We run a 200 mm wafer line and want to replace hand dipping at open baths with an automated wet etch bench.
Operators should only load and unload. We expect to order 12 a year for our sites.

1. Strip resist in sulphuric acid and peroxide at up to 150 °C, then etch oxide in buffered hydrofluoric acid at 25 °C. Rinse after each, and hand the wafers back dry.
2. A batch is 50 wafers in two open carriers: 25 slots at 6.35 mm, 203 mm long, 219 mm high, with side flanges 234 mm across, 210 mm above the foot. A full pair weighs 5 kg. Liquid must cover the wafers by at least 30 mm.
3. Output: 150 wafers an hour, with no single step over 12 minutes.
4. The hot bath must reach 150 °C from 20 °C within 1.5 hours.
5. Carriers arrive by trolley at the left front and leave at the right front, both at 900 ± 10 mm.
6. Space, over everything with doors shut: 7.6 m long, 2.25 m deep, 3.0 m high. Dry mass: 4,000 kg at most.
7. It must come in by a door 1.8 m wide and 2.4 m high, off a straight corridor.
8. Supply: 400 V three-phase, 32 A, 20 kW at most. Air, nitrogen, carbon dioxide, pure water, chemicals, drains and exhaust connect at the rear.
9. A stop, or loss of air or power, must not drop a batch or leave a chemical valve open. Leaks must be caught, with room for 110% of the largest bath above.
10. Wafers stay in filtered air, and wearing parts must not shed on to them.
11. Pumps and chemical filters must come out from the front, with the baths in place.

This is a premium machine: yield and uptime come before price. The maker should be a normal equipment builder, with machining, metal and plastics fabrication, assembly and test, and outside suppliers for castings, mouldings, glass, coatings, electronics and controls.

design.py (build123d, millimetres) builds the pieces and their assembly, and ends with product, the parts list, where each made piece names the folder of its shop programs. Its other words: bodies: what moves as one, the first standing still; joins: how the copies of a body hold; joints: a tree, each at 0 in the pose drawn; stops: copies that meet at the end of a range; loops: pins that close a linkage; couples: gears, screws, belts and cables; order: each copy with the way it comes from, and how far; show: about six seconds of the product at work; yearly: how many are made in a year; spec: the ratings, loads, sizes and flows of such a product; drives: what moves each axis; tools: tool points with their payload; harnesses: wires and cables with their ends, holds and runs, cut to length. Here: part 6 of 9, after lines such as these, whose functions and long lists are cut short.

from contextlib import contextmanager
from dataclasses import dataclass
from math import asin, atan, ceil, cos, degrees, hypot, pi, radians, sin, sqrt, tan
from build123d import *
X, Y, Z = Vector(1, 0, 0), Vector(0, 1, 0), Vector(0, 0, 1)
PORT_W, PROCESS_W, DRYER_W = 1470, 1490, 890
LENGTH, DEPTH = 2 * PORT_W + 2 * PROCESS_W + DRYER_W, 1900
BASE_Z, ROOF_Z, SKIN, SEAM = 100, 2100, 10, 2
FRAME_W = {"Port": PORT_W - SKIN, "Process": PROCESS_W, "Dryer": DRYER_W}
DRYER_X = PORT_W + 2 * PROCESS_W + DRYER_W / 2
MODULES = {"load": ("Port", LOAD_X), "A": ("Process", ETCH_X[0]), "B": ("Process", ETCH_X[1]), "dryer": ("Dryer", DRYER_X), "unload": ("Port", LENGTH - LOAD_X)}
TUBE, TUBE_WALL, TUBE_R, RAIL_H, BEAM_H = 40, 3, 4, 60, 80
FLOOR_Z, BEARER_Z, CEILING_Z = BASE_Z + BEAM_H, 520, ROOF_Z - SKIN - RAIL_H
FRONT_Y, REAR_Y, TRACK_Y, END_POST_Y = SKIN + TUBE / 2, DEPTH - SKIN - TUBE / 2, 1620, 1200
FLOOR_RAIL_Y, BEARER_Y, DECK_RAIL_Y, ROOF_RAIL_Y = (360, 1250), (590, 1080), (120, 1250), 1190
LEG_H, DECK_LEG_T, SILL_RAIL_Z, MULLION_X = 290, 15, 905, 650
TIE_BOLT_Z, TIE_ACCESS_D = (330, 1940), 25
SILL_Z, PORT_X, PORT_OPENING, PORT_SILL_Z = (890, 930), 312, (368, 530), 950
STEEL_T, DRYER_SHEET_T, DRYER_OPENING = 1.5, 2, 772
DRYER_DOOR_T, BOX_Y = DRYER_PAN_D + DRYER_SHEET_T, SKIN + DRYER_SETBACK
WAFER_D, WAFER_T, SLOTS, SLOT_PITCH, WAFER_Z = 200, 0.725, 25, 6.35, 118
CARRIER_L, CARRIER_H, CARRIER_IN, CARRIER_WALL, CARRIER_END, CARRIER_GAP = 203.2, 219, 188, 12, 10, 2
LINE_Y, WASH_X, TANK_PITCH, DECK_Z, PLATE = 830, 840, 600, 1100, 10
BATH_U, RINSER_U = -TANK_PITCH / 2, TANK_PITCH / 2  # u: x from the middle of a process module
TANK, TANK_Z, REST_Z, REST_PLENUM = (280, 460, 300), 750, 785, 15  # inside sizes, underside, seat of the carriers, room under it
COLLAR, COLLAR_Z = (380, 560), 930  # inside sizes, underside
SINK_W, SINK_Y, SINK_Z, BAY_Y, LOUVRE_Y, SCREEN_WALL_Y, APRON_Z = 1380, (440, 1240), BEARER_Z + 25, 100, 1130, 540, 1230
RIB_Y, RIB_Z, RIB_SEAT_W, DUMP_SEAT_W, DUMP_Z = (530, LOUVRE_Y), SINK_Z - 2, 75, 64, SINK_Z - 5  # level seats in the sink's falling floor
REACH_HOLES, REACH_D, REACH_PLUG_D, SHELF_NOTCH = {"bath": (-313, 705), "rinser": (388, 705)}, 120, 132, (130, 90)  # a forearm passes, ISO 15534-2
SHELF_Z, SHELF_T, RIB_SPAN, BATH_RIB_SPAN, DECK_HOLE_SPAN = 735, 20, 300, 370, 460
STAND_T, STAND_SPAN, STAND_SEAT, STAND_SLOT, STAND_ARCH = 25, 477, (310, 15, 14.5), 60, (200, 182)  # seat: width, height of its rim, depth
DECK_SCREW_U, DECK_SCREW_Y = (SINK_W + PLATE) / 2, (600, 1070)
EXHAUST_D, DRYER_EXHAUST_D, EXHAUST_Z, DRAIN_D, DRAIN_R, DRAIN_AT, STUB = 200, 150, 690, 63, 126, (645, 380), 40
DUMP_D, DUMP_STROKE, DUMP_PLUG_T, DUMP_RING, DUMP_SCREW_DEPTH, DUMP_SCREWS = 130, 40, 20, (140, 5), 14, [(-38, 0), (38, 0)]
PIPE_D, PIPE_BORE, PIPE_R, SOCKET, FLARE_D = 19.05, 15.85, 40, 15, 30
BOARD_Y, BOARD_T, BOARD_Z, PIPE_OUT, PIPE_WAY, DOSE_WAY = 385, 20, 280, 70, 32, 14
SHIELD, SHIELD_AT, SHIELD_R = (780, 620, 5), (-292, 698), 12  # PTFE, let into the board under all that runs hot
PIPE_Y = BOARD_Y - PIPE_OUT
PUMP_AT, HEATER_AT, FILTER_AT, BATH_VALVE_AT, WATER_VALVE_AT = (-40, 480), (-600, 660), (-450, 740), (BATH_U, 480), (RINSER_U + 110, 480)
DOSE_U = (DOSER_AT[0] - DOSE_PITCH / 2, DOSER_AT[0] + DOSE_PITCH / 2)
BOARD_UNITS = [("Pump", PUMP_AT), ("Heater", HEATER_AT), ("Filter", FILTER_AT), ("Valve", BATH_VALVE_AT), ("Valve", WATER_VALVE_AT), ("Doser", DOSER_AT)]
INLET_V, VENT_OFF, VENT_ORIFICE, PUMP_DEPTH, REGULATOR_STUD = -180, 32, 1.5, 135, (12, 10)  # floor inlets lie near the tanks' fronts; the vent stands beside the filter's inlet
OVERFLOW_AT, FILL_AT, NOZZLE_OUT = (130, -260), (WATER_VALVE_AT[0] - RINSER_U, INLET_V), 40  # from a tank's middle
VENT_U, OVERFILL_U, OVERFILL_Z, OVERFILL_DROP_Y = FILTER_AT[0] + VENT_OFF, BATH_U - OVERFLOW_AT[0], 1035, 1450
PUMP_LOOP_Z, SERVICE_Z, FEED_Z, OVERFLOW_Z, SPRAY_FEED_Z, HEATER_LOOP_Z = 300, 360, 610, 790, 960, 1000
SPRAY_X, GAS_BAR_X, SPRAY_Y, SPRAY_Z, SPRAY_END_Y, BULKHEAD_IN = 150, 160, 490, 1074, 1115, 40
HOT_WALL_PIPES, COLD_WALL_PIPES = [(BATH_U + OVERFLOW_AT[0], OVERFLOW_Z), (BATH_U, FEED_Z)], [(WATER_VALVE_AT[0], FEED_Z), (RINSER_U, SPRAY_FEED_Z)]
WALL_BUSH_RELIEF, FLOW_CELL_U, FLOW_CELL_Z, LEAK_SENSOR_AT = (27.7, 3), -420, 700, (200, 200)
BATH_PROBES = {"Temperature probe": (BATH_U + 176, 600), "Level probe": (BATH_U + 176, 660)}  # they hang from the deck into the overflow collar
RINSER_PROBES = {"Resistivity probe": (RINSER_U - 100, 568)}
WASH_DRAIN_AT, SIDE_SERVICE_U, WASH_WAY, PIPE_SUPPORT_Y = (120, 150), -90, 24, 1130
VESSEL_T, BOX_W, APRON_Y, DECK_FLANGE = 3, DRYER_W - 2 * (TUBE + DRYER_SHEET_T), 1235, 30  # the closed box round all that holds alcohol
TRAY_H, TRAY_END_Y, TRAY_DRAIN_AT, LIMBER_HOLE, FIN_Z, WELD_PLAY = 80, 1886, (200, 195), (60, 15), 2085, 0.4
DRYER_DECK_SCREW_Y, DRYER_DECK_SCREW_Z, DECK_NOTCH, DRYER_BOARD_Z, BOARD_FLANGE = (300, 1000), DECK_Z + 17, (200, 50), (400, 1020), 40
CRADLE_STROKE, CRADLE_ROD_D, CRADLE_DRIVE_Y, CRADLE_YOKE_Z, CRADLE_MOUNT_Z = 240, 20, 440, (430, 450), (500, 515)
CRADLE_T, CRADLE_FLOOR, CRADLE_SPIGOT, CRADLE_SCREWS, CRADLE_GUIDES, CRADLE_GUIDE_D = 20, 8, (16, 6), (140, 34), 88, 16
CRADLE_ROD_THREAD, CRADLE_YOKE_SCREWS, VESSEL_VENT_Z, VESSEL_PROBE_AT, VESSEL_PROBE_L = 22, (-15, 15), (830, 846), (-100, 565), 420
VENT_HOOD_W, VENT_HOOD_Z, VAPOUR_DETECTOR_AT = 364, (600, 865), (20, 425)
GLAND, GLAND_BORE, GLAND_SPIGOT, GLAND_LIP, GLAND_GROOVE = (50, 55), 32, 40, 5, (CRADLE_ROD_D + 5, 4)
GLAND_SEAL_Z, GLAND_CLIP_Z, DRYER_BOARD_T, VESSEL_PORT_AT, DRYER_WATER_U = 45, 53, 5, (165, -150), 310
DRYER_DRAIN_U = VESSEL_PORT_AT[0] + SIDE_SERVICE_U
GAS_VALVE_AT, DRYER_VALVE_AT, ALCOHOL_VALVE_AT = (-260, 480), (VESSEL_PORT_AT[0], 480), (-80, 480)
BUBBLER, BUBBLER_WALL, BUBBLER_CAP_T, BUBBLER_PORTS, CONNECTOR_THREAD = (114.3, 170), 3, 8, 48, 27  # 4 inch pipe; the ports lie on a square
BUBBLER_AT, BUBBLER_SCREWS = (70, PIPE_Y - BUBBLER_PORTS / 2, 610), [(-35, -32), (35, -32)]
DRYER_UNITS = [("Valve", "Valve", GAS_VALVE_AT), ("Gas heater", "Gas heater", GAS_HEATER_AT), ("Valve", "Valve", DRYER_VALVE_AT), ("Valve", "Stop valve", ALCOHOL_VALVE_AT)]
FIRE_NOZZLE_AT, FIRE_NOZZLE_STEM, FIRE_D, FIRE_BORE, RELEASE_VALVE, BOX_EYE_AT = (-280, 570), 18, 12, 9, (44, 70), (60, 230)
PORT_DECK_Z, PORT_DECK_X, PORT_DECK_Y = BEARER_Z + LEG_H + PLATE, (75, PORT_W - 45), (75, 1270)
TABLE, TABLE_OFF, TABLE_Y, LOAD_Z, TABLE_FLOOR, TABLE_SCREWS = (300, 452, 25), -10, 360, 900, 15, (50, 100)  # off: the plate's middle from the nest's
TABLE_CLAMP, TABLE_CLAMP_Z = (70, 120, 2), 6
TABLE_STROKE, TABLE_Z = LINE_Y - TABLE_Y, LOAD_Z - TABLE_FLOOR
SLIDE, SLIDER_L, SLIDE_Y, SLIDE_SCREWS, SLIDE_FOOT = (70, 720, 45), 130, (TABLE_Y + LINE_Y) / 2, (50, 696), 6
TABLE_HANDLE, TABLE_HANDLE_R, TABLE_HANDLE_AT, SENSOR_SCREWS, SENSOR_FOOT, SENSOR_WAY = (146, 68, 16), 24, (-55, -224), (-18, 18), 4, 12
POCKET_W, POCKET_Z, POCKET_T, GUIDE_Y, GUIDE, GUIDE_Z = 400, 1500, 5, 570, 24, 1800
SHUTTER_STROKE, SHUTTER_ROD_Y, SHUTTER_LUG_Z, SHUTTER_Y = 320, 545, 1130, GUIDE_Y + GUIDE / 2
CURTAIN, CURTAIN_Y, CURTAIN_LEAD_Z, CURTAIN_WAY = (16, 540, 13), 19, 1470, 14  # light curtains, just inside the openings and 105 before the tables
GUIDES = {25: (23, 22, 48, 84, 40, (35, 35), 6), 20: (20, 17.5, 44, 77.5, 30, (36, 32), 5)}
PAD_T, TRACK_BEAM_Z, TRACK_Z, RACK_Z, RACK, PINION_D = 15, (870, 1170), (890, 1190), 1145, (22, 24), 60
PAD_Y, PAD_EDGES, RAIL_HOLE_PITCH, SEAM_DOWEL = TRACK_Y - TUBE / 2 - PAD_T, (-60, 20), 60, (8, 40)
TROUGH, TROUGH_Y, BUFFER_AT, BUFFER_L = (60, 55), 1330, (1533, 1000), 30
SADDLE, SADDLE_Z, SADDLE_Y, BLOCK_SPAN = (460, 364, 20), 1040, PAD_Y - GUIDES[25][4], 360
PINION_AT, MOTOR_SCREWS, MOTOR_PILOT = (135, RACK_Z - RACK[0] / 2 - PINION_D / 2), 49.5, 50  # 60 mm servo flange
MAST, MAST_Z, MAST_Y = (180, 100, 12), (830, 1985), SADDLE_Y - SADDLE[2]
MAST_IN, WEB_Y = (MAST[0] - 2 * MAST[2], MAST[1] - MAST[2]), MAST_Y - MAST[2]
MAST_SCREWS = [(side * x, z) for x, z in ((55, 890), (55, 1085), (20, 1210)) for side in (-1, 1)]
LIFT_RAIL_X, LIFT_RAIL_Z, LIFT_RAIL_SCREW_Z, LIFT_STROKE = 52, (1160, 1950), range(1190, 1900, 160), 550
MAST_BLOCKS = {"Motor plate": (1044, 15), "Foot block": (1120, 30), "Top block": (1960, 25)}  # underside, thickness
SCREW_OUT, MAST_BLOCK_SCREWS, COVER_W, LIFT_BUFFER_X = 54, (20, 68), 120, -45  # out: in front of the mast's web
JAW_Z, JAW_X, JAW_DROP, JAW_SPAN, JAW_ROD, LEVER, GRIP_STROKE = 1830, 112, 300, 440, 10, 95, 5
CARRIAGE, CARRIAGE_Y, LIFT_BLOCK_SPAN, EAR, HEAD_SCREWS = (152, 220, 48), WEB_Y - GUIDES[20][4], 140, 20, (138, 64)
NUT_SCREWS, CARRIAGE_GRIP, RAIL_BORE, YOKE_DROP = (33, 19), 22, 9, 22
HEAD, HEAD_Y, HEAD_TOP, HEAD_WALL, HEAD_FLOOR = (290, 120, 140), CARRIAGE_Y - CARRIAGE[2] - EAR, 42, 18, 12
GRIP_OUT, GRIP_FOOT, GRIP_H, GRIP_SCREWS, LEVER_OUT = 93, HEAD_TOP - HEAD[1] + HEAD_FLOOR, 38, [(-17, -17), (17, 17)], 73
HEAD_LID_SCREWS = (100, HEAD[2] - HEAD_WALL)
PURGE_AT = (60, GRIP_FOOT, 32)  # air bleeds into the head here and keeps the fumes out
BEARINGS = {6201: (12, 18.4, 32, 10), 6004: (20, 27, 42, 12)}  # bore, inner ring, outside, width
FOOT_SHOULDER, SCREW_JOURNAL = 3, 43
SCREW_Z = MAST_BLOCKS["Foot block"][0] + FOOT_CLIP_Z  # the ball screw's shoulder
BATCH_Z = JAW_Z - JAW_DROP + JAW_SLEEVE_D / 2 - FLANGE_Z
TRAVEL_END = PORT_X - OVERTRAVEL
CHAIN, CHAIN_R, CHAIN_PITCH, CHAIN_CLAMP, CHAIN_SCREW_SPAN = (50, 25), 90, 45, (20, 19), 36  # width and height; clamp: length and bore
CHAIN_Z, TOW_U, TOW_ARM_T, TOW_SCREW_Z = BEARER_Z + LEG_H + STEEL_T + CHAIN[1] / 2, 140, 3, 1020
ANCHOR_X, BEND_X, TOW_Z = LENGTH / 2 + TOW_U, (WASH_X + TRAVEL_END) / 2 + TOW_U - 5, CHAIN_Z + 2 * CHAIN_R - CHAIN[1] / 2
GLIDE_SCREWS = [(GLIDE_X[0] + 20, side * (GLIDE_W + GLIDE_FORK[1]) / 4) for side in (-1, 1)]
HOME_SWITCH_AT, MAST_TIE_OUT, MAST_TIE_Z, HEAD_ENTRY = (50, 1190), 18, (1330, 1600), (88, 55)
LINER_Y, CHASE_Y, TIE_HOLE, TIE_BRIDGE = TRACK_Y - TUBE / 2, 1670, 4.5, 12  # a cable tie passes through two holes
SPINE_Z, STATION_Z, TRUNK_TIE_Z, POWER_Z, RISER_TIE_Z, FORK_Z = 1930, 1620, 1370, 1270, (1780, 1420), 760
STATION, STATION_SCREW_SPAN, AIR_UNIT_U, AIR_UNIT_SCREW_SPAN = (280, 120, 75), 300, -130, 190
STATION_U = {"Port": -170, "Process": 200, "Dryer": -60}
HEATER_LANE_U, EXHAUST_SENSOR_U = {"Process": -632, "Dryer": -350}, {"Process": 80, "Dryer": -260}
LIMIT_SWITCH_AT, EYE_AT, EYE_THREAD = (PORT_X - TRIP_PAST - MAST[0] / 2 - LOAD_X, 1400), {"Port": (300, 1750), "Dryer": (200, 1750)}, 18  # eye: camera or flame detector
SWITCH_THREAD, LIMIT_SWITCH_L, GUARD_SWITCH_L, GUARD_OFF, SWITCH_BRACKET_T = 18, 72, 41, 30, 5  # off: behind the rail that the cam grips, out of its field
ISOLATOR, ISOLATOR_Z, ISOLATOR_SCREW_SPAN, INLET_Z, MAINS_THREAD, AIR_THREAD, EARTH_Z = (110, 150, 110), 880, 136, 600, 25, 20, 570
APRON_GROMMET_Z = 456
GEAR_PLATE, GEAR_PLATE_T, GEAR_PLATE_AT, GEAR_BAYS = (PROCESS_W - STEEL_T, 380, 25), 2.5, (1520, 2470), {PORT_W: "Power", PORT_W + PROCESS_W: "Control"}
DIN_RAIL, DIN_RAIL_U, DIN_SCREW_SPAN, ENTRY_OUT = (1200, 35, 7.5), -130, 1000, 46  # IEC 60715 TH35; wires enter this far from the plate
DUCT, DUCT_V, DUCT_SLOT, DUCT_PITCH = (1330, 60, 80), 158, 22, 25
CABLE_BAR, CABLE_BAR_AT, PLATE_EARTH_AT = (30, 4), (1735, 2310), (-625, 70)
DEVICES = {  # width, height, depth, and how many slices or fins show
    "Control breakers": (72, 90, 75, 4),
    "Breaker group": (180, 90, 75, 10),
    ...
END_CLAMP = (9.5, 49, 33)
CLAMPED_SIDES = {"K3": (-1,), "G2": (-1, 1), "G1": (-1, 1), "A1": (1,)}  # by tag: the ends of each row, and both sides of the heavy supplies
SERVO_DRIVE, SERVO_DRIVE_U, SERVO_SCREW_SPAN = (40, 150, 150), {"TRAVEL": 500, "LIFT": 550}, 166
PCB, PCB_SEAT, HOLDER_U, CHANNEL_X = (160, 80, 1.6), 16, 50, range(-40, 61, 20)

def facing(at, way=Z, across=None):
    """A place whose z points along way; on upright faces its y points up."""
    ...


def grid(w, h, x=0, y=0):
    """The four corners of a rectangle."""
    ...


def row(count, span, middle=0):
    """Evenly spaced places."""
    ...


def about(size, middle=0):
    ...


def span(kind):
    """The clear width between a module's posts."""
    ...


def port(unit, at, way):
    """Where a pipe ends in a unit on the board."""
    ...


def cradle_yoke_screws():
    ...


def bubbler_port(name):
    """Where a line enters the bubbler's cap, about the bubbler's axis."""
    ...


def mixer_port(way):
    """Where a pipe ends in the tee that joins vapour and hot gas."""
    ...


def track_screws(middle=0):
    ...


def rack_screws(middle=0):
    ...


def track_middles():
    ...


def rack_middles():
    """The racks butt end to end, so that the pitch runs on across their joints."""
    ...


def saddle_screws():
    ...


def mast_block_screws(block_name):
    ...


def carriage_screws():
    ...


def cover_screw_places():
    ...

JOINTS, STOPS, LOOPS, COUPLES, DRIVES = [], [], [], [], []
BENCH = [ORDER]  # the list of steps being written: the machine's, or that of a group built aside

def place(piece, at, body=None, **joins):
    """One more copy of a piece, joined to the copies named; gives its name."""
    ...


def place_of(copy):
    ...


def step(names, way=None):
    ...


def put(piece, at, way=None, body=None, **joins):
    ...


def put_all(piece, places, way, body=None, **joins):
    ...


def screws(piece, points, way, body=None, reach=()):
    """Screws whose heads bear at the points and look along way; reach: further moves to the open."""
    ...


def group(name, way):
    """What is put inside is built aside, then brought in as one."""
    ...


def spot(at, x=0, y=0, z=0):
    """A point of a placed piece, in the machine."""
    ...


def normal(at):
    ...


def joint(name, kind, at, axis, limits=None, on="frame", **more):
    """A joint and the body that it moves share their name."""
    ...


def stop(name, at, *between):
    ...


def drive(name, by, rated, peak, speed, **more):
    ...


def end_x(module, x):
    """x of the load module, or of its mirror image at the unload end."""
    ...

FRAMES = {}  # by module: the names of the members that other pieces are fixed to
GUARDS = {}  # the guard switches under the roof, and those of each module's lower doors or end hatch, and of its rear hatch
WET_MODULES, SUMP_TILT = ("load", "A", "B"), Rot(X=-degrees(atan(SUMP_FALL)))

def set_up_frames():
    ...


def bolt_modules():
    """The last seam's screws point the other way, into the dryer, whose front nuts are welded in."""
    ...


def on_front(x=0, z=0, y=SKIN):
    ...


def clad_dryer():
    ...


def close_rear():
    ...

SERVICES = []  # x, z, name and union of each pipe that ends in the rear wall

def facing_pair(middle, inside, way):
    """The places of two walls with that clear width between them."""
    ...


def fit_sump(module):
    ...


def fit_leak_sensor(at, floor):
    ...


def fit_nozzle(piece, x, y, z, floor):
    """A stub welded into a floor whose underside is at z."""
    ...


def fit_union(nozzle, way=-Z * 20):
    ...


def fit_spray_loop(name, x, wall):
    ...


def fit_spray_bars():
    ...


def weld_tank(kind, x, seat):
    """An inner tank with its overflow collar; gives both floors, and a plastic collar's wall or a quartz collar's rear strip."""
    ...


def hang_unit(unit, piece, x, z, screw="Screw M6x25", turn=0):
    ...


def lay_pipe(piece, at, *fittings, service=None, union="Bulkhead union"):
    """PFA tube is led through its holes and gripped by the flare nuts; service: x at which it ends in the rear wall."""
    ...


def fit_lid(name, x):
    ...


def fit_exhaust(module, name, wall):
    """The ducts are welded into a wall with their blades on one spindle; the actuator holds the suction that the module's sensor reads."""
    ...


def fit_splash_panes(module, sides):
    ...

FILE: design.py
def build_wet_module(module, bath_kind):
    """Plastic plates are tacked in a jig and hot-gas welded with rod from both sides; quartz is fused by flame."""
    x, dump, hot = MODULES[module][1], f"dump {module}", bath_kind == "Quartz"
    bath_x, rinser_x, here = x + BATH_U, x + RINSER_U, Pos(x, 0, 0)
    with group(f"sink {module}", [Z * 5, -Y * 1300]):
        floor = put("Sink floor", here, glue=FRAMES[module]["bearers"])
        sides = put_all("Sink side", [facing((x + u, 0, 0), X) for u in (-SINK_W / 2 - PLATE, SINK_W / 2)], Z * 50, weld=floor)
        ribs = put_all("Shelf rib", [facing((u - PLATE / 2, 0, 0), X) for u in (*about(BATH_RIB_SPAN, bath_x), *about(RIB_SPAN, rinser_x))], Z * 50, weld=floor)
        front = put("Sink front", on_front(x, 0, SINK_Y[0] + PLATE), -Y * 400, weld=[floor, *sides])
        back = put("Sink back", on_front(x, 0, SINK_Y[1]), Y * 50, weld=[floor, *sides])
        shelf = put("Tank shelf", Pos(x, 0, SHELF_Z), Z * 600, weld=[front, *ribs])
        put_all("Wall bush", [facing((x + u, SINK_Y[0], z), Y) for u, z in HOT_WALL_PIPES], -Y * 30)
        put("Sink divider", facing((x - PLATE, 0, 0), X), Z * 400, weld=[shelf, front])
        louvre = put("Louvre panel", on_front(x, 0, LOUVRE_Y + PLATE), Z * 200, weld=sides)
        put("Apron cap", Pos(x, 0, APRON_Z - PLATE), Z * 50, weld=[louvre, back])
        put("Plumbing board", on_front(x, 0, BOARD_Y + BOARD_T), -Y * 400, weld=sides)
        if hot:
            put("Wall bush", facing((x + OVERFILL_U, SINK_Y[1], OVERFLOW_Z), -Y), Y * 30)
    put("Drain pipe", Pos(x + DRAIN_AT[0], 0, 0), [-Z * 72, Y * 1300], weld=floor)
    stand = Pos(rinser_x, LINE_Y, DUMP_Z)
    cylinder = step([place("Dump cylinder", stand), place("Dump rod", stand, dump)], Z * 700)
    screws("Screw M6x20", [spot(stand, u, v, 10) for u, v in DUMP_SCREWS], Z)
    plug = put("Dump plug", Pos(rinser_x, LINE_Y, TANK_Z), Z * 500, dump)
    put("Dump seal", Pos(rinser_x, LINE_Y, TANK_Z - 0.3 * DUMP_RING[1]), Z * 500, dump, rests=plug)
    joint(dump, "slide", stand.position, Z, (-DUMP_STROKE, 0))
    stop(dump, -DUMP_STROKE, *cylinder)
    drive(dump, cylinder, 400, 550, 100)
    seat = put_all("Bath stand", [facing(Vector(bath_x, LINE_Y) - way * (STAND_SPAN + STAND_T) / 2, way) for way in (Y, -Y)], Z * 700, rests=floor)
    with group(f"bath {module}", Z * 600):
        bath, collar, behind = weld_tank(bath_kind, bath_x, seat)
        nozzles = [fit_nozzle(f"{bath_kind} nozzle", bath_x + u, LINE_Y + v, z, plate) for (u, v), z, plate in (((0, INLET_V), TANK_Z, bath), (OVERFLOW_AT, COLLAR_Z, collar))]
        if hot:
            nozzles.append(put("Quartz standpipe", Pos(x + OVERFILL_U, LINE_Y - OVERFLOW_AT[1], COLLAR_Z - NOZZLE_OUT), Z * 220, weld=behind))
        inlet, outlet, *overfill = map(fit_union, nozzles)
    with group(f"rinser {module}", Z * 600):
        rinser, _, wall = weld_tank("Rinser", rinser_x, shelf)
        fill = fit_union(fit_nozzle("Rinser nozzle", rinser_x + FILL_AT[0], LINE_Y + FILL_AT[1], TANK_Z, rinser))
        tee = fit_spray_loop(f"rinser {module}", rinser_x, wall)
    stop(dump, 0, plug, rinser)
    for piece, u, tank in (("Hot carrier rest" if hot else "Carrier rest", bath_x, bath), ("Carrier rest", rinser_x, rinser)):
        put(piece, Pos(u, LINE_Y, TANK_Z + PLATE), Z * 400, rests=tank)
    put("Heat shield", on_front(x, 0, BOARD_Y + SHIELD[2]), -Y * 450)
    pump, heater, strainer, bath_valve, water_valve, doser = [hang_unit(unit, unit, x + u, z) for unit, (u, z) in BOARD_UNITS]
    put("Pump regulator", place_of(pump) * Pos(Z=PUMP_DEPTH), -Y * 300)
    lay_pipe("Overflow pipe", here, outlet, pump)
    lay_pipe("Vent pipe", here, strainer)
    if hot:
        lay_pipe("Overfill pipe", here, *overfill, service=x + OVERFILL_U)
    circuit = lay_pipe("Pump pipe", here, pump, heater)
    put("Flow cell", on_front(x + FLOW_CELL_U, PUMP_LOOP_Z, PIPE_Y), -Y * 50, clamp=circuit)
    lay_pipe("Heater pipe", here, heater, strainer)
    lay_pipe("Filter pipe", here, strainer, bath_valve)
    lay_pipe("Bath feed pipe", Pos(bath_x, 0, 0), bath_valve, inlet)
    lay_pipe("Bath feed pipe", Pos(rinser_x + FILL_AT[0], 0, 0), water_valve, fill)
    put("Reach plug", here * on_front(*REACH_HOLES["rinser"], SINK_Y[0]), -Y * 450, press=front)
    spray = lay_pipe("Spray feed pipe", here, water_valve, tee)
    if module == "B":
        put("Flow cell", on_front(rinser_x, FLOW_CELL_Z, PIPE_Y) * Rot(Z=90), -Y * 50, clamp=spray)
    for u in DOSE_U:
        lay_pipe("Chemical pipe", Pos(x + u, 0, 0), doser, service=x + u, union="Chemical union")
        lay_pipe("Dosing pipe", Pos(x + u, 0, 0), doser)
    for (u, _), fitting in ((BATH_VALVE_AT, bath_valve), (WATER_VALVE_AT, water_valve)):
        lay_pipe("Service pipe", Pos(x + u, 0, 0), fitting, service=x + u)
    fit_splash_panes(module, sides)
    for piece, way in (("Bath deck", X), ("Rinser deck", -X)):
        put(piece, Pos(x, 0, DECK_Z - PLATE), [Z * 30, way * 200, -Y * 1200])
    for u in (-DECK_SCREW_U, DECK_SCREW_U):
        screws("Screw M5x30", [(x + u, y, DECK_Z) for y in DECK_SCREW_Y], Z)
    for piece, (u, y) in {**BATH_PROBES, **RINSER_PROBES}.items():
        put(piece, Pos(x + u, y, DECK_Z), Z * 180)
    fit_lid(f"lid {module}", bath_x)
    put("Exhaust sensor", facing((x + EXHAUST_SENSOR_U["Process"], SINK_Y[1], EXHAUST_Z), Y), Y * 700)
    fit_exhaust(module, "Exhaust", back)


def build_jaw_wash():
    here = Pos(WASH_X, 0, 0)
    put("Wash valve board", on_front(WASH_X, 0, BOARD_Y + BOARD_T), Z * 700, weld="Wash sump-1")
    valve = hang_unit("Valve", "Valve", WASH_X, BATH_VALVE_AT[1])
    lay_port_deck("load")
    with group("jaw wash", Z * 800):
        floor = put("Wash floor", Pos(WASH_X, LINE_Y, BEARER_Z), rests=FRAMES["load"]["bearers"])
        wall = put("Wash wall", Pos(WASH_X, LINE_Y, 0), Z * 50, weld=floor)
        drain = fit_union(fit_nozzle("Rinser nozzle", WASH_X + WASH_DRAIN_AT[0], LINE_Y + WASH_DRAIN_AT[1], BEARER_Z, floor))
        tee = fit_spray_loop("jaw wash", WASH_X, wall)
    lay_pipe("Wash feed pipe", here, valve, tee)
    lay_pipe("Service pipe", here, valve, service=WASH_X)
    lay_pipe("Side service pipe", here, valve, service=WASH_X + SIDE_SERVICE_U)  # nitrogen, which blows the jaws dry
    lay_pipe("Wash drain pipe", Pos(WASH_X + WASH_DRAIN_AT[0], 0, 0), drain, service=WASH_X + WASH_DRAIN_AT[0])


def weld_dryer_box():
    """TIG welds, as on all the dryer's stainless steel; the seams of tray, sides and apron are welded tight all along."""
    frame, x = FRAMES["dryer"], DRYER_X
    for post, way in zip(frame["posts"][FRONT_Y], (X, -X)):
        put_all("Nut M10", [facing((x - way.X * (DRYER_W / 2 - TUBE_WALL), FRONT_Y, z), way) for z in TIE_BOLT_Z], way * 60, weld=post)
    tray = frame["tray"] = put("Dryer tray", Pos(x, (BOX_Y + TRAY_END_Y) / 2, FLOOR_Z), [Z * 10, Y * 1900], weld=frame["beams"])
    end = put("Tray end", on_front(x, 0, TRAY_END_Y + VESSEL_T), Y * 50, weld=tray)
    put("Vessel nozzle", facing((x + TRAY_DRAIN_AT[0], TRAY_END_Y, TRAY_DRAIN_AT[1]), Y), Y * 50, weld=end)  # to the solvent drain
    with group("dryer sides", Z * 1900):
        bearers = frame["bearers"] = [put("Dryer bearer", facing((x - span("Dryer") / 2, y, BEARER_Z - RAIL_H / 2), X), Z * 100, weld=frame["mids"]) for y in BEARER_Y]
        frame["sides"] = [
            put("Dryer side", facing((x + u, 0, 0), X), X * u, weld=[tray, *bearers, *members])
            for u, *members in zip((-span("Dryer") / 2, BOX_W / 2), frame["posts"][FRONT_Y], frame["mids"], frame["tops"])
        ]
    mount = put("Cradle mount", Pos(x, CRADLE_DRIVE_Y, CRADLE_MOUNT_Z[0]), -Y * 600, weld=bearers[0])
    put("Dryer board", on_front(x, 0, BOARD_Y + DRYER_BOARD_T), -Y * 450, weld=[mount, *frame["sides"]])
    frame["apron"] = put("Dryer apron", on_front(x, 0, APRON_Y + VESSEL_T), Z * 1100, weld=[tray, *frame["sides"]])


def fit_bubbler():
    """Gives the connectors of the alcohol, gas and vapour lines."""
    at = Pos(DRYER_X, 0, 0) * Pos(BUBBLER_AT)
    top = at * Pos(Z=BUBBLER[1] + BUBBLER_CAP_T)
    with group("bubbler", -Y * 400):
        floor = put("Bubbler floor", at)
        shell = put("Bubbler shell", at, Z * 30, weld=floor)
        put("Bubbler cap", at * Pos(Z=BUBBLER[1]), Z * 30, weld=shell)
        put("Level probe", top * Pos(*bubbler_port("probe")), Z * 180)
        connectors = [put("Tube connector", top * Pos(*bubbler_port(name)), Z * 60) for name in ("alcohol", "gas", "vapour")]
    screws("Screw M6x16", [spot(at, u, BOARD_Y - BUBBLER_AT[1] - VESSEL_T, v) for u, v in BUBBLER_SCREWS], -Y)
    return connectors


def pipe_dryer(outlet, sprays):
    x, here = DRYER_X, Pos(DRYER_X, 0, 0)
    put("Apron grommet", facing((x + HEATER_LANE_U["Dryer"], APRON_Y, APRON_GROMMET_Z), Y), Y * 700, press=FRAMES["dryer"]["apron"])
    gas_valve, heater, water_valve, alcohol_valve = [hang_unit(unit, piece, x + at[0], at[1], "Screw M6x16", 180 * (at == GAS_VALVE_AT)) for unit, piece, at in DRYER_UNITS]
    alcohol, gas, vapour = fit_bubbler()
    for (u, _), fitting in ((GAS_VALVE_AT, gas_valve), (ALCOHOL_VALVE_AT, alcohol_valve)):
        lay_pipe("Service pipe", Pos(x + u, 0, 0), fitting, service=x + u)
    riser = lay_pipe("Pipe nipple", here * Pos(mixer_port(Z)), sprays)
    mixer = put("Tee", facing((x, SPRAY_Y, SPRAY_FEED_Z), -Z), [-Z * 20, X * 260, Z * 300], clamp=riser)
    lay_pipe("Pipe nipple", here * Pos(port("Valve", GAS_VALVE_AT, Z)), gas_valve, heater)
    lay_pipe("Hot gas pipe", here, heater, mixer)
    lay_pipe("Carrier gas pipe", here, gas_valve, gas)
    lay_pipe("Alcohol pipe", here, alcohol_valve, alcohol)
    lay_pipe("Vapour pipe", here, vapour, mixer)
    lay_pipe("Vessel pipe", here, water_valve, outlet)
    lay_pipe("Dryer water pipe", here, water_valve, service=x + DRYER_WATER_U)
    lay_pipe("Side service pipe", here * Pos(X=DRYER_VALVE_AT[0]), water_valve, service=x + DRYER_DRAIN_U)


def fit_fire_line():
    """The fab's carbon dioxide stands at the valve, which the fire panel opens."""
    x, z = DRYER_X + FIRE_NOZZLE_AT[0], FIRE_NOZZLE_AT[1]
    put("Fire nozzle", on_front(x, z, APRON_Y), [-Y * 40, Z * 700])
    at = facing((x, APRON_Y + VESSEL_T, z), Y)
    release = put("Release valve", at, Y * 700)
    SERVICES.append((x, z, put("Fire pipe", at * Pos(Z=RELEASE_VALVE[1] - SOCKET), Y * 650, clamp=release), "Fire union"))


def fit_guard_switches(module, way):
    places = [place_of(seat) * Pos(Z=SWITCH_BRACKET_T) * Rot(Z=-90) for seat in FRAMES[module]["switch seats"]]
    GUARDS[module] = [put("Guard switch", at, way) for at in places]


def build_dryer():
    frame, x = FRAMES["dryer"], DRYER_X
    gland = Pos(x, LINE_Y, BEARER_Z - GLAND[1])
    with group("dryer vessel", [Z * 700, -Y * 150, Z * 1000]):
        floor = put("Vessel floor", Pos(x, LINE_Y, BEARER_Z), weld=frame["bearers"])
        front = put("Vessel wall", Pos(x, LINE_Y, 0), Z * 50, weld=floor)
        back = put("Vessel back", Pos(x, LINE_Y, 0) * Rot(Z=180), Y * 50, weld=[floor, front])
        put("Vent hood", facing((x, (LINE_Y + COLLAR[1] / 2 + VESSEL_T + APRON_Y) / 2, VENT_HOOD_Z[1]), -Z), Y * 50, weld=[back, frame["apron"]])
        socket = put("Gland boss", gland, -Z * 30, weld=floor)
        nozzle = fit_nozzle("Vessel nozzle", x + VESSEL_PORT_AT[0], LINE_Y + VESSEL_PORT_AT[1], BEARER_Z, floor)
        tee = fit_spray_bars()
    with group("dryer gland", Z * 700):
        bush = put("Gland bush", gland, press=socket)
        put("Gland seal", gland * Pos(Z=GLAND_SEAL_Z), Z * 30, press=bush)
    put("Circlip 32", gland * Pos(Z=GLAND_CLIP_Z), Z * 700, snap=socket)
    outlet = fit_union(nozzle, [-Z * 150, -Y * 900])
    stand = Pos(x, CRADLE_DRIVE_Y, CRADLE_MOUNT_Z[1])
    cylinder = step([place("Cradle cylinder", stand), place("Cradle cylinder rod", stand, "cradle")], Z * 700)
    screws("Screw M6x25", [(*at, CRADLE_MOUNT_Z[0]) for at in grid(*CRADLE_SCREWS, x, CRADLE_DRIVE_Y)], -Z, reach=[-Z * 150, -Y * 900])
    with group("cradle", Z * 700):
        cradle = put("Cradle", Pos(x, LINE_Y, REST_Z - CRADLE_FLOOR), None, "cradle")
        put("Cradle rod", Pos(x, LINE_Y, CRADLE_YOKE_Z[1]), -Z * 30, "cradle", weld=cradle)
    put("Cradle yoke", Pos(x, LINE_Y, CRADLE_YOKE_Z[0]), [-Z * 120, -Y * 900], "cradle")
    screws("Screw M8x25", [(x, LINE_Y + y, CRADLE_YOKE_Z[0] + 9) for _, y in cradle_yoke_screws()], -Z, "cradle", [-Z * 100, -Y * 900])
    joint("cradle", "slide", (x, CRADLE_DRIVE_Y, BEARER_Z), Z, (-CRADLE_STROKE, 0))
    drive("cradle", cylinder, 400, 600, 50, brake=True)
    pipe_dryer(outlet, tee)
    fit_leak_sensor(Pos(x, 0, FLOOR_Z + DRYER_SHEET_T) * Pos(*LEAK_SENSOR_AT), frame["tray"])
    put("Vapour detector", on_front(x + VAPOUR_DETECTOR_AT[0], VAPOUR_DETECTOR_AT[1], BOARD_Y), -Y * 450)
    fit_fire_line()
    fit_guard_switches("dryer", Z * 300)
    with group("dryer deck", [Z * 180, Y * 1900]):
        deck = put("Dryer deck", Pos(x, 0, DECK_Z - VESSEL_T))
        put("Flame detector", facing((x + BOX_EYE_AT[0], BOX_EYE_AT[1], DECK_Z - VESSEL_T), -Z), -Z * 40)
    for way in (X, -X):
        screws("Tapping screw 4.2x9.5", [(x - way.X * (BOX_W / 2 - VESSEL_T), y, DRYER_DECK_SCREW_Z) for y in DRYER_DECK_SCREW_Y], way)
    put("Vessel probe", Pos(x + VESSEL_PROBE_AT[0], VESSEL_PROBE_AT[1], DECK_Z), Z * 450)
    put("Lid gasket", Pos(x, LINE_Y, DECK_Z), Z * 20, glue=deck)
    fit_lid("dryer lid", x)
    put("Exhaust sensor", facing((x + EXHAUST_SENSOR_U["Dryer"], APRON_Y + VESSEL_T, EXHAUST_Z), Y), Y * 700)
    fit_exhaust("dryer", "Dryer", frame["apron"])


# ---------------------------------------------------------------- ports


def lay_port_deck(module):
    at = Pos(0, 0, PORT_DECK_Z - PLATE) if module == "load" else facing((LENGTH, 0, PORT_DECK_Z), -Z, -X)
    FRAMES[module]["deck"] = put(f"{module.title()} deck", at, [Z * 600, Y * 1900], glue=FRAMES[module]["deck rails"])


def build_port(module):
    x, deck, table, shutter = end_x(module, PORT_X), FRAMES[module]["deck"], f"{module} table", f"{module} shutter"
    cylinder = step([place("Table cylinder", Pos(x, SLIDE_Y, PORT_DECK_Z)), place("Table slider", Pos(x, TABLE_Y, PORT_DECK_Z), table)], Z * 100)
    screws("Screw M6x30", [(*at, PORT_DECK_Z + SLIDE_FOOT) for at in grid(*SLIDE_SCREWS, x, SLIDE_Y)], Z, reach=[Z * 60])
    with group(table, Z * 100):
        plate = put("Table", Pos(x, TABLE_Y, TABLE_Z), None, table)
        corner = Pos(x + TABLE_HANDLE_AT[0], TABLE_Y + TABLE_HANDLE_AT[1], TABLE_Z + TABLE[2])
        put("Carrier sensor", corner, Z * 30, table)
        screws("Button screw M4x12", [spot(corner, u, 0, SENSOR_FOOT) for u in SENSOR_SCREWS], Z, table)
        put("Table handle", corner, Z * 60, table, weld=plate)
    put("Table clamp", Pos(x, TABLE_Y, TABLE_Z + TABLE_CLAMP_Z), Z * 50, table)
    screws("Screw M6x20", [(*at, TABLE_Z + TABLE_CLAMP_Z + TABLE_CLAMP[2]) for at in grid(*TABLE_SCREWS, x, TABLE_Y)], Z, table)
    guides = put_all("Shutter guide", [facing((x + side * POCKET_W / 2, SHUTTER_Y, PORT_DECK_Z), Z, -X * side) for side in (-1, 1)], Z * 100, weld=deck)
    sides = [put("Pocket side", facing((x + u, 0, 0), X), Z * 200, weld=[deck, guide]) for u, guide in zip((-POCKET_W / 2, POCKET_W / 2 - POCKET_T), guides)]
    with group(shutter, Z * 1050):
        pane = put("Shutter", on_front(x, 0, SHUTTER_Y + POCKET_T / 2), None, shutter)
        put("Shutter lug", Pos(x, SHUTTER_ROD_Y, SHUTTER_LUG_Z), -Y * 30, shutter, weld=pane)
    put("Pocket roof", Pos(x, 0, POCKET_Z), -Y * 600, weld=sides)
    for way, side in zip((X, -X), sides):
        put("Light curtain", facing((x - way.X * (POCKET_W / 2 - POCKET_T), CURTAIN_Y, 0), way), [way * 30, -Y * 100], glue=side)
    nose = Pos(x, SHUTTER_ROD_Y, POCKET_Z + PLATE)
    lifter = step([place("Shutter cylinder", nose), place("Shutter rod", nose, shutter)], Z * 420)
    joint(table, "slide", (x, TABLE_Y, TABLE_Z), Y, (0, TABLE_STROKE), after={shutter: SHUTTER_STROKE})
    joint(shutter, "slide", nose.position, Z, (0, SHUTTER_STROKE))
    for name, parts, stroke, force in ((table, cylinder, TABLE_STROKE, 240), (shutter, lifter, SHUTTER_STROKE, 130)):
        stop(name, 0, *parts)
        stop(name, stroke, *parts)
        drive(name, parts, force, 1.4 * force, 200)


# ---------------------------------------------------------------- robot


def on_robot(y, z=0, x=0):
    return on_front(WASH_X + x, z, y)


def fit_bearing(size, at, way, body, turning, seat, shaft=()):
    step([place(f"Bearing {size} outer", at, body, press=seat), place(f"Bearing {size} inner", at, turning, press=shaft)], way)


def lay_track():
    for x in track_middles():
        for z in TRACK_Z:
            blocks = [place("Track block", on_robot(PAD_Y, z, u), "travel") for u in about(BLOCK_SPAN) if x < LENGTH / 2]
            step([place("Track rail", on_front(x, z, PAD_Y)), *blocks], -Y * 60)
            screws("Screw M6x25", [(u, PAD_Y - GUIDES[25][1] + RAIL_BORE, z) for u in track_screws(x)], -Y, reach=[-Y * 40])
    for x in rack_middles():
        put("Rack", on_front(x, RACK_Z, PAD_Y), -Y * 60)
        screws("Screw M6x25", [(u, PAD_Y - RACK[1] + RAIL_BORE, RACK_Z) for u in rack_screws(x)], -Y, reach=[-Y * 40])
    for module, (kind, x) in MODULES.items():
        put(f"{kind} liner", facing((x, LINER_Y - PLATE, 0), Y) if module == "unload" else on_front(x, 0, LINER_Y), [-Y * 60, -Z * 80], glue=FRAMES[module]["posts"][TRACK_Y])
    return [put("Travel buffer", facing((end_x(module, SKIN + TUBE), *BUFFER_AT), way), way * 40) for module, way in (("load", X), ("unload", -X))]


def build_saddle(buffers):
    at = on_robot(MAST_Y, PINION_AT[1], PINION_AT[0])
    with group("saddle", [-Y * 60, Z * 1300]):
        saddle = put("Saddle", on_robot(SADDLE_Y), None, "travel")
        motor = step([place("Travel motor", at, "travel"), place("Travel motor shaft", at, "pinion")], -Y * 80)
        for u, v in grid(MOTOR_SCREWS, MOTOR_SCREWS):
            screws("Screw M5x20", [spot(at, u, v, 8)], -Y, "travel")
        pinion = put("Pinion", on_robot(PAD_Y - SEAM, PINION_AT[1], PINION_AT[0]), Y * 50, "pinion", clamp=motor[1])
    screws("Screw M6x30", [(WASH_X + u, MAST_Y, z) for u, z in saddle_screws()], -Y, "travel", [-Y * 20, Z * 50, -Y * 200, Z * 1250])
    limits = (TRAVEL_END - WASH_X, LENGTH - TRAVEL_END - WASH_X)
    joint("travel", "slide", (WASH_X, PAD_Y, TRACK_Z[1]), X, limits)
    joint("pinion", "hinge", at.position, -Y, on="travel")
    for limit, buffer in zip(limits, buffers):
        stop("travel", limit, saddle, buffer)
    COUPLES.append({"follows": "pinion", "drive": "travel", "ratio": 360 / (pi * PINION_D), "between": [pinion, "Rack-1"], "unit": True})
    drive("travel", motor, 400, 1200, 800)  # 1.27 N m x 10 x 0.95 on a radius of 30

def build_mast():
    def on_axis(z, x=0, y=0):
        return Pos(WASH_X + x, WEB_Y - SCREW_OUT + y, z)

    def screw_block(name):
        for way in (X, -X):
            screws("Screw M6x25", [(WASH_X + way.X * MAST[0] / 2, WEB_Y - out, z) for out, z in mast_block_screws(name)], way, "travel")

    (plate_z, plate_t), (foot_z, foot_t), (top_z, _) = MAST_BLOCKS.values()
    nut_z = JAW_Z - CARRIAGE[1] / 2
    with group("mast", [-Y * 20, Z * 1300]):
        put("Mast", on_robot(MAST_Y), None, "travel")
        for x in about(2 * LIFT_RAIL_X):
            blocks = [place("Lift block", on_robot(WEB_Y, z, x) * Rot(Z=90), "lift") for z in about(LIFT_BLOCK_SPAN, JAW_Z)]
            step([place("Lift rail", on_robot(WEB_Y, 0, x) * Rot(Z=90), "travel"), *blocks], -Y * 100)
            screws("Screw M5x20", [(WASH_X + x, WEB_Y - GUIDES[20][1] + RAIL_BORE, z) for z in LIFT_RAIL_SCREW_Z], -Y, "travel")
        carriage = put("Carriage", on_robot(CARRIAGE_Y, JAW_Z), -Y * 100, "lift")
        screws("Screw M5x30", [(WASH_X + u, CARRIAGE_Y - CARRIAGE_GRIP, JAW_Z + v) for u, v in carriage_screws()], -Y, "lift")
        spindle, nut = step([place("Ball screw", on_axis(SCREW_Z), "lift screw"), place("Ball nut", on_axis(nut_z), "lift")], -Z * 300)
        screws("Screw M5x20", [on_axis(nut_z - 10, u, v).position for u, v in grid(*NUT_SCREWS)], -Z, "lift")
        with group("foot block", -Z * 100):
            foot = put("Foot block", on_axis(foot_z), None, "travel")
            for z in (foot_z + FOOT_SHOULDER, SCREW_Z - BEARINGS[6201][3]):
                fit_bearing(6201, on_axis(z), Z * 40, "travel", "lift screw", foot, spindle)
            put("Circlip 32", on_axis(SCREW_Z), Z * 20, "travel", snap=foot)
            low = put("Lift buffer", on_axis(foot_z + foot_t, LIFT_BUFFER_X), Z * 20, "travel")
        screw_block("Foot block")
        put("Lock nut M12x1", on_axis(foot_z + FOOT_SHOULDER - 6), -Z * 50, "lift screw")
        with group("top block", Z * 60):
            top = put("Top block", on_axis(top_z), None, "travel")
            fit_bearing(6201, on_axis(top_z), -Z * 20, "travel", "lift screw", top, spindle)
            high = put("Lift buffer", on_axis(top_z, LIFT_BUFFER_X) * Rot(X=180), -Z * 20, "travel")
        screw_block("Top block")
        coupling = put("Coupling", on_axis(plate_z + plate_t + 2), -Z * 40, "lift screw", clamp=spindle)
        with group("lift motor", -Z * 250):
            put("Motor plate", on_axis(plate_z), None, "travel")
            motor = step([place("Lift motor", on_axis(plate_z), "travel"), place("Lift motor shaft", on_axis(plate_z), "lift screw", clamp=coupling)], -Z * 50)
            screws("Screw M5x30", [on_axis(plate_z + plate_t, u, v).position for u, v in grid(MOTOR_SCREWS, MOTOR_SCREWS)], Z, "travel")
        screw_block("Motor plate")
    screws("Screw M8x25", [(WASH_X + u, WEB_Y, z) for u, z in MAST_SCREWS], -Y, "travel", [-Y * 120])
    put("Mast cover", on_robot(MAST_Y - MAST[1]), -Y * 30, "travel")
    screws("Button screw M4x12", [(WASH_X + u, MAST_Y - MAST[1] - 2, z) for u, z in cover_screw_places()], -Y, "travel")
    joint("lift", "slide", on_axis(JAW_Z).position, Z, (-LIFT_STROKE, 0), "travel")
    joint("lift screw", "hinge", on_axis(foot_z).position, -Z, on="travel")
    stop("lift", -LIFT_STROKE, carriage, low)
    stop("lift", 0, carriage, high)
    COUPLES.append({"follows": "lift screw", "drive": "lift", "ratio": 36, "between": [spindle, nut], "unit": True})
    drive("lift", motor, 700, 2100, 400, brake=True)  # 1.27 N m x 0.9 on a lead of 10


def build_head():
    at = on_robot(HEAD_Y, JAW_Z)
    head = put("Head", at, -Y * 50, "lift")
    screws("Screw M6x30", [spot(at, u, v, HEAD_WALL) for u, v in grid(*HEAD_SCREWS)], -Y, "lift")
    stand = Pos(spot(at, 0, GRIP_FOOT, GRIP_OUT))
    cylinder = step([place("Grip cylinder", stand, "lift"), place("Grip rod", stand, "grip")], Z * 150)
    screws("Screw M5x45", [spot(stand, u, v, GRIP_H) for u, v in GRIP_SCREWS], Z, "lift")
    put("Purge restrictor", Pos(spot(at, *PURGE_AT)), Z * 150, "lift")
    put("Grip yoke", at * Pos(Z=GRIP_OUT - 6), Z * 80, "grip")
    joint("grip", "slide", stand.position, Z, (-GRIP_STROKE, 0), "lift")
    for limit in (-GRIP_STROKE, 0):
        stop("grip", limit, *cylinder)
    drive("grip", cylinder, 300, 420, 20)
    for side, hand in ((-1, "left"), (1, "right")):
        jaw, axis = f"{hand} jaw", at * Pos(X=side * JAW_X)
        for seat in facing_pair(spot(axis, z=HEAD[2] / 2), HEAD[2] - 2 * BEARINGS[6004][3], Y):
            put("Circlip 42", seat * Rot(X=180), normal(seat) * 20, "lift", snap=head)
            fit_bearing(6004, seat, normal(seat) * 20, "lift", jaw, head)
        pin = axis * Pos(-side * LEVER, 0, LEVER_OUT)
        with group(f"{hand} lever", [Y * 30, Z * 80]):
            lever = put("Jaw lever", axis * Pos(Z=LEVER_OUT) * Rot(Z=90 + 90 * side), None, jaw)
            put("Dowel 8x40", pin, -Y * 30, jaw, press=lever)
        with group(jaw, -Y * 200):
            shaft = put("Jaw shaft", axis, None, jaw)
            with group(f"{jaw} frame", -Z * 40):
                rod = put("Jaw frame", Pos(WASH_X + side * JAW_X, LINE_Y, JAW_Z), None, jaw, weld=shaft)
                BENCH[-1].append({"put": [place("Jaw sleeve", place_of(rod), jaw)], "in_place": "threaded"})
        put("Bearing nut", axis * Rot(X=180), Y * 20, jaw)
        put("Dowel 5x36", Pos(spot(axis, 0, -18, LEVER_OUT + 6)), Z * 80, jaw, press=[lever, shaft])
        joint(jaw, "hinge", axis.position, -Y * side, (0, degrees(asin(GRIP_STROKE / LEVER))), "lift")
        LOOPS.append({"between": ["grip", jaw], "type": "slot", "at": list(spot(pin, z=GRIP_OUT - LEVER_OUT)), "axis": list(Y), "along": list(X)})
    top = Pos(spot(at, 0, HEAD_TOP, HEAD[2] / 2))
    lid = put("Head lid", top, Z * 30, "lift")
    put("Head grommet", Pos(spot(at, HEAD_ENTRY[0], HEAD_TOP, HEAD_ENTRY[1])), Z * 30, "lift", press=lid)
    screws("Button screw M4x12", [spot(top, u, v, 2) for u, v in grid(*HEAD_LID_SCREWS)], Z, "lift")


def lay_chain():
    side = WASH_X + MAST[0] / 2
    put("Home switch", facing((side, WEB_Y - HOME_SWITCH_AT[0], HOME_SWITCH_AT[1]), X), [X * 40, Z * 1000], "travel")
    put("Tow arm", Pos(WASH_X, 0, TOW_Z - TOW_ARM_T), [X * 200, Z * 1200], "travel")
    screws("Screw M6x16", [(side + TOW_ARM_T, WEB_Y - out, TOW_SCREW_Z) for out in MAST_BLOCK_SCREWS], X, "travel", [X * 200, Z * 1200])
    at = Pos(0, TROUGH_Y, CHAIN_Z)
    BENCH[-1].append({"put": [place("Energy chain", at), place("Energy chain end", at, "travel")], "in_place": "threaded"})
    screws("Button screw M5x10", [(WASH_X + TOW_U, y, TOW_Z - TOW_ARM_T) for y in about(CHAIN_SCREW_SPAN, TROUGH_Y)], -Z, "travel", [X * 200, Z * 1200])
    screws("Button screw M5x10", [(ANCHOR_X, y, BEARER_Z + LEG_H) for y in about(CHAIN_SCREW_SPAN, TROUGH_Y)], -Z, reach=[Y * 700])
    put("Glide bar", at * Pos(Z=-CHAIN[1] / 2), Z * 100)
    screws("Screw M5x16", [(x, TROUGH_Y + y, BEARER_Z + LEG_H) for x, y in GLIDE_SCREWS], -Z, reach=[Y * 700])


def hang_batch():
    for number, y in enumerate(about(CARRIER_L + CARRIER_GAP, LINE_Y)):
        at = Pos(WASH_X, y, BATCH_Z)
        with group(f"carrier {number + 1}", [Z * 230, X * 300]):
            carrier = put("Carrier", at, None, "lift")
            put("Wafer", facing(spot(at, z=WAFER_Z), -Y), Z * 220, "lift", rests=carrier)


# ---------------------------------------------------------------- switchgear and its circuit

# What each field cable carries. OK1 to OK4: the sumps are dry; OK5, OK6: the baths are full; VS feeds these sensors
STOP_NETS = {module: f"TEST1 TEST2 STOP1_{module} STOP2_{module}".upper() for module in MODULES}
GUARD_NETS = {name: f"GUARD1_{name} GUARD2_{name}".upper() for name in ("load", "A", "B", "dryer", "unload")}
REAR_NETS = {module: f"REAR1_{module} REAR2_{module}".upper() for module in MODULES}
CURTAIN_NETS = {port: f"FREE1_{port} FREE2_{port}".upper() for port in ("load", "unload")}
SHUTTER_NETS = {port: f"SHUT1_{port} SHUT2_{port}".upper() for port in ("load", "unload")}
PORT_NETS = {port: f"{CURTAIN_NETS[port]} {SHUTTER_NETS[port]}" for port in CURTAIN_NETS}
FIELD = {
    "mains": "L1 L2 L3 N PE",
    "heater A": "AU AV AW PE",
    "heater B": "BU BV BW PE",
    "heater dryer": "GAS_L GAS_N PE",
    "earth": "PE",
    "fans": "FAN_L FAN_N PE",
    "load": f"24V_LOAD 0V 24V_SAFE {STOP_NETS['load']} {GUARD_NETS['load']} VS OK1 RESET {REAR_NETS['load']} {PORT_NETS['load']}",
    "A": f"24V_A 0V 24V_SAFE {STOP_NETS['A']} {REAR_NETS['A']} VS OK2 OK5",
    "B": f"24V_B 0V 24V_SAFE {STOP_NETS['B']} {REAR_NETS['B']} VS OK3 OK6",
    "dryer": f"24V_DRYER 0V 24V_SAFE {GUARD_NETS['dryer']} {REAR_NETS['dryer']} VS OK4 NO_FIRE EXHAUST_OK NO_VAPOUR",
    "unload": f"24V_UNLOAD 0V 24V_SAFE {STOP_NETS['unload']} {GUARD_NETS['unload']} {REAR_NETS['unload']} {PORT_NETS['unload']}",
    "doors A": f"24V_ROOF 0V {GUARD_NETS['A']}",
    "doors B": f"24V_ROOF 0V {GUARD_NETS['B']}",
    "gauges": "24V_ROOF 0V RS485_A RS485_B",
}
STRIPS = {  # the cables on each terminal strip; terminals of one net are bridged
    "X1": ["mains"],
    "X2": ["heater A", "heater B", "heater dryer", *["earth"] * len(MODULES), "fans", "fans"],
    "X3": ["load", "A"],
    "X4": ["B", "dryer", "unload"],
    "X5": ["doors A", "doors B", "gauges", "gauges"],
}
TERMINALS = {tag: " ".join(FIELD[cable] for cable in cables) for tag, cables in STRIPS.items()}
SAFETY_INPUTS = " ".join([f"STOP1_{name} STOP2_{name}" for name in ("LOAD", "A", "B", "UNLOAD")] + [*GUARD_NETS.values(), *REAR_NETS.values()])
PORT_INPUTS = " ".join(PORT_NETS.values())
SWITCHGEAR = {  # tag: piece, u, the nets on its upper and on its lower terminals
    "Power": {
        "K3": ("Contactor", -650, "FAN1 COIL_K3", "FAN_L 0V"),  # a fire stops the fans
        "Q2": ("Breaker group", -525, "2L1 2L2 2L3 N", "A1 A2 A3 B1 B2 B3 GAS1 GAS_N SERVO_L SERVO_N"),
        "K2": ("Contactor", -375, "1L1 1L2 1L3 MIRROR2 COIL_K2", "2L1 2L2 2L3 MIRROR3 0V"),
        "K1": ("Contactor", -300, "L1 L2 L3 MIRROR1 COIL_K1", "1L1 1L2 1L3 MIRROR2 0V"),
        "Q1": ("Control breakers", -225, "L1 N", "FAN1 FAN_N SUPPLY_L SUPPLY_N"),
        "X1": ("Terminal strip", -100, TERMINALS["X1"], ""),
        "X2": ("Terminal strip", 25, TERMINALS["X2"], ""),
        "V1": ("Heater relay", 150, "A1 A2 A3 HEAT_A_OUT", "AU AV AW 0V"),
        "V2": ("Heater relay", 225, "B1 B2 B3 HEAT_B_OUT", "BU BV BW 0V"),
        "V3": ("Heater relay", 300, "GAS1 HEAT_GAS", "GAS_L 0V"),
        "G2": ("Backup supply", 400, "", "24V_IN 0V 24V MAINS_LOST"),
    },
    "Control": {
        "G1": ("Power supply", -650, "SUPPLY_L SUPPLY_N PE", "24V_IN 0V"),
        "F1": ("Fuse module", -575, "24V 0V", "+24V 24V_RELAY 24V_LOAD 24V_A 24V_B 24V_DRYER 24V_UNLOAD 24V_ROOF"),
        "A2": ("Safety relay", -480, f"TEST1 TEST2 {SAFETY_INPUTS} NO_FIRE EXHAUST_OK NO_VAPOUR RESET 24V_SAFE", f"24V_RELAY 0V COIL_K1 COIL_K2 COIL_K3 MIRROR1 MIRROR3 STO1 STO2 LEAK_IN LEAK_OUT READY {PORT_INPUTS}"),
        "X5": ("Terminal strip", -350, TERMINALS["X5"], ""),
        "X3": ("Terminal strip", -225, TERMINALS["X3"], ""),
        "X4": ("Terminal strip", -100, TERMINALS["X4"], ""),
        "A1": ("PLC", 300, "HEAT_A_IN HEAT_B_IN RS485_A RS485_B", "+24V 0V OK1 OK2 OK3 OK4 OK5 OK6 HEAT_GAS READY MAINS_LOST"),
        **{f"T{i}": ("Servo drive", u, "SERVO_L SERVO_N PE", "+24V 0V STO1 STO2") for i, u in enumerate(SERVO_DRIVE_U.values(), 1)},
    },
}
GEAR = {}  # the copy of each tag, duct and earth screw


def gear_plate_middle(x):
    return (x + STEEL_T + GEAR_PLATE[0] / 2, *GEAR_PLATE_AT)


def on_plate(bay, u, v=0, out=0):
    (x,) = [x for x, name in GEAR_BAYS.items() if name == bay]
    return Vector(gear_plate_middle(x)) + Vector(u, out, v)


def fit_switchgear():
    for number, (bay, devices) in enumerate(SWITCHGEAR.items(), 1):
        rail = put("DIN rail", facing(on_plate(bay, DIN_RAIL_U), Y), Y * 30)
        screws("Button screw M5x10", [on_plate(bay, u, 0, 1) for u in row(3, DIN_SCREW_SPAN, DIN_RAIL_U)], Y)
        for side in (1, -1):
            GEAR[bay, side] = put("Wiring duct", facing(on_plate(bay, 0, side * DUCT_V), Y), [Y * 10, -Z * side * DUCT_V, Y * 300], glue=f"Gear plate-{number}")
        for tag, (piece, u, *_) in devices.items():
            GEAR[tag] = put(piece, facing(on_plate(bay, u), Y), Y * 30, snap=rail if piece in DEVICES else ())
            if piece not in DEVICES:
                screws("Button screw M5x10", [on_plate(bay, u, v, 3) for v in about(SERVO_SCREW_SPAN)], Y)
            if tag in CLAMPED_SIDES:
                beside = (DEVICES[piece][0] + END_CLAMP[0]) / 2
                put_all("End clamp", [facing(on_plate(bay, u + side * beside), Y) for side in CLAMPED_SIDES[tag]], [Y * 160, X * 100, Y * 200], snap=rail)
    holder = put("Board holder", facing(on_plate("Control", HOLDER_U), Y), Y * 300, snap=rail)
    put("Interface board", facing(on_plate("Control", HOLDER_U, 0, PCB_SEAT), Y), Y * 300, snap=holder)
    (GEAR["earth"],) = screws("Earth screw M6x10", [on_plate("Power", *PLATE_EARTH_AT, 1)], Y)


def in_chase(module, u, z, y=LINER_Y):
    return Vector(MODULES[module][1] + (-u if module == "unload" else u), y, z)


def earth_point(module):
    """On a leg of the module's trough."""
    kind, x = MODULES[module]
    return Vector(about(FRAME_W[kind] - TUBE, x)[module == "load"], TROUGH_Y + TUBE / 2, EARTH_Z)


def fit_out_chase():
    def hang(piece, module, u, screw_span):
        put(piece, facing(in_chase(module, u, STATION_Z), Y), Y * 350)
        screws("Screw M5x16", [in_chase(module, x, STATION_Z, LINER_Y + 6) for x in about(screw_span, u)], Y, reach=[Y * 300])

    hang("Air unit", "B", AIR_UNIT_U, AIR_UNIT_SCREW_SPAN)
    for module, (kind, _) in MODULES.items():
        hang("Station", module, STATION_U[kind], STATION_SCREW_SPAN)
        (GEAR["earth", module],) = screws("Earth screw M6x10", [earth_point(module) + Y], Y, reach=[X * (-60 if module == "load" else 60), Y * 600])
        GUARDS["rear", module] = put("Guard switch", Pos(spot(place_of(FRAMES[module]["rear seat"]), z=SWITCH_BRACKET_T)), [Z * 60, Y * 150])
        if kind in EYE_AT:
            put("Camera" if kind == "Port" else "Flame detector", facing(in_chase(module, *EYE_AT[kind], LINER_Y - PLATE), -Y), [-Y * 24, Z * 400])
        if kind == "Port":
            put("Limit switch", facing(in_chase(module, *LIMIT_SWITCH_AT), Y), Y * 400)
            fit_guard_switches(module, [Z * 60, X * (-150 if module == "load" else 150)])


set_up_frames()
build_dryer()
for name in WET_MODULES:
    fit_sump(name)
build_wet_module("A", "Quartz")
build_wet_module("B", "Etch")
build_jaw_wash()
lay_port_deck("unload")
bolt_modules()
build_saddle(lay_track())
build_mast()
build_head()
lay_chain()
hang_batch()
fit_out_chase()
for name in ("load", "unload"):
    build_port(name)
close_rear()
clad_dryer()
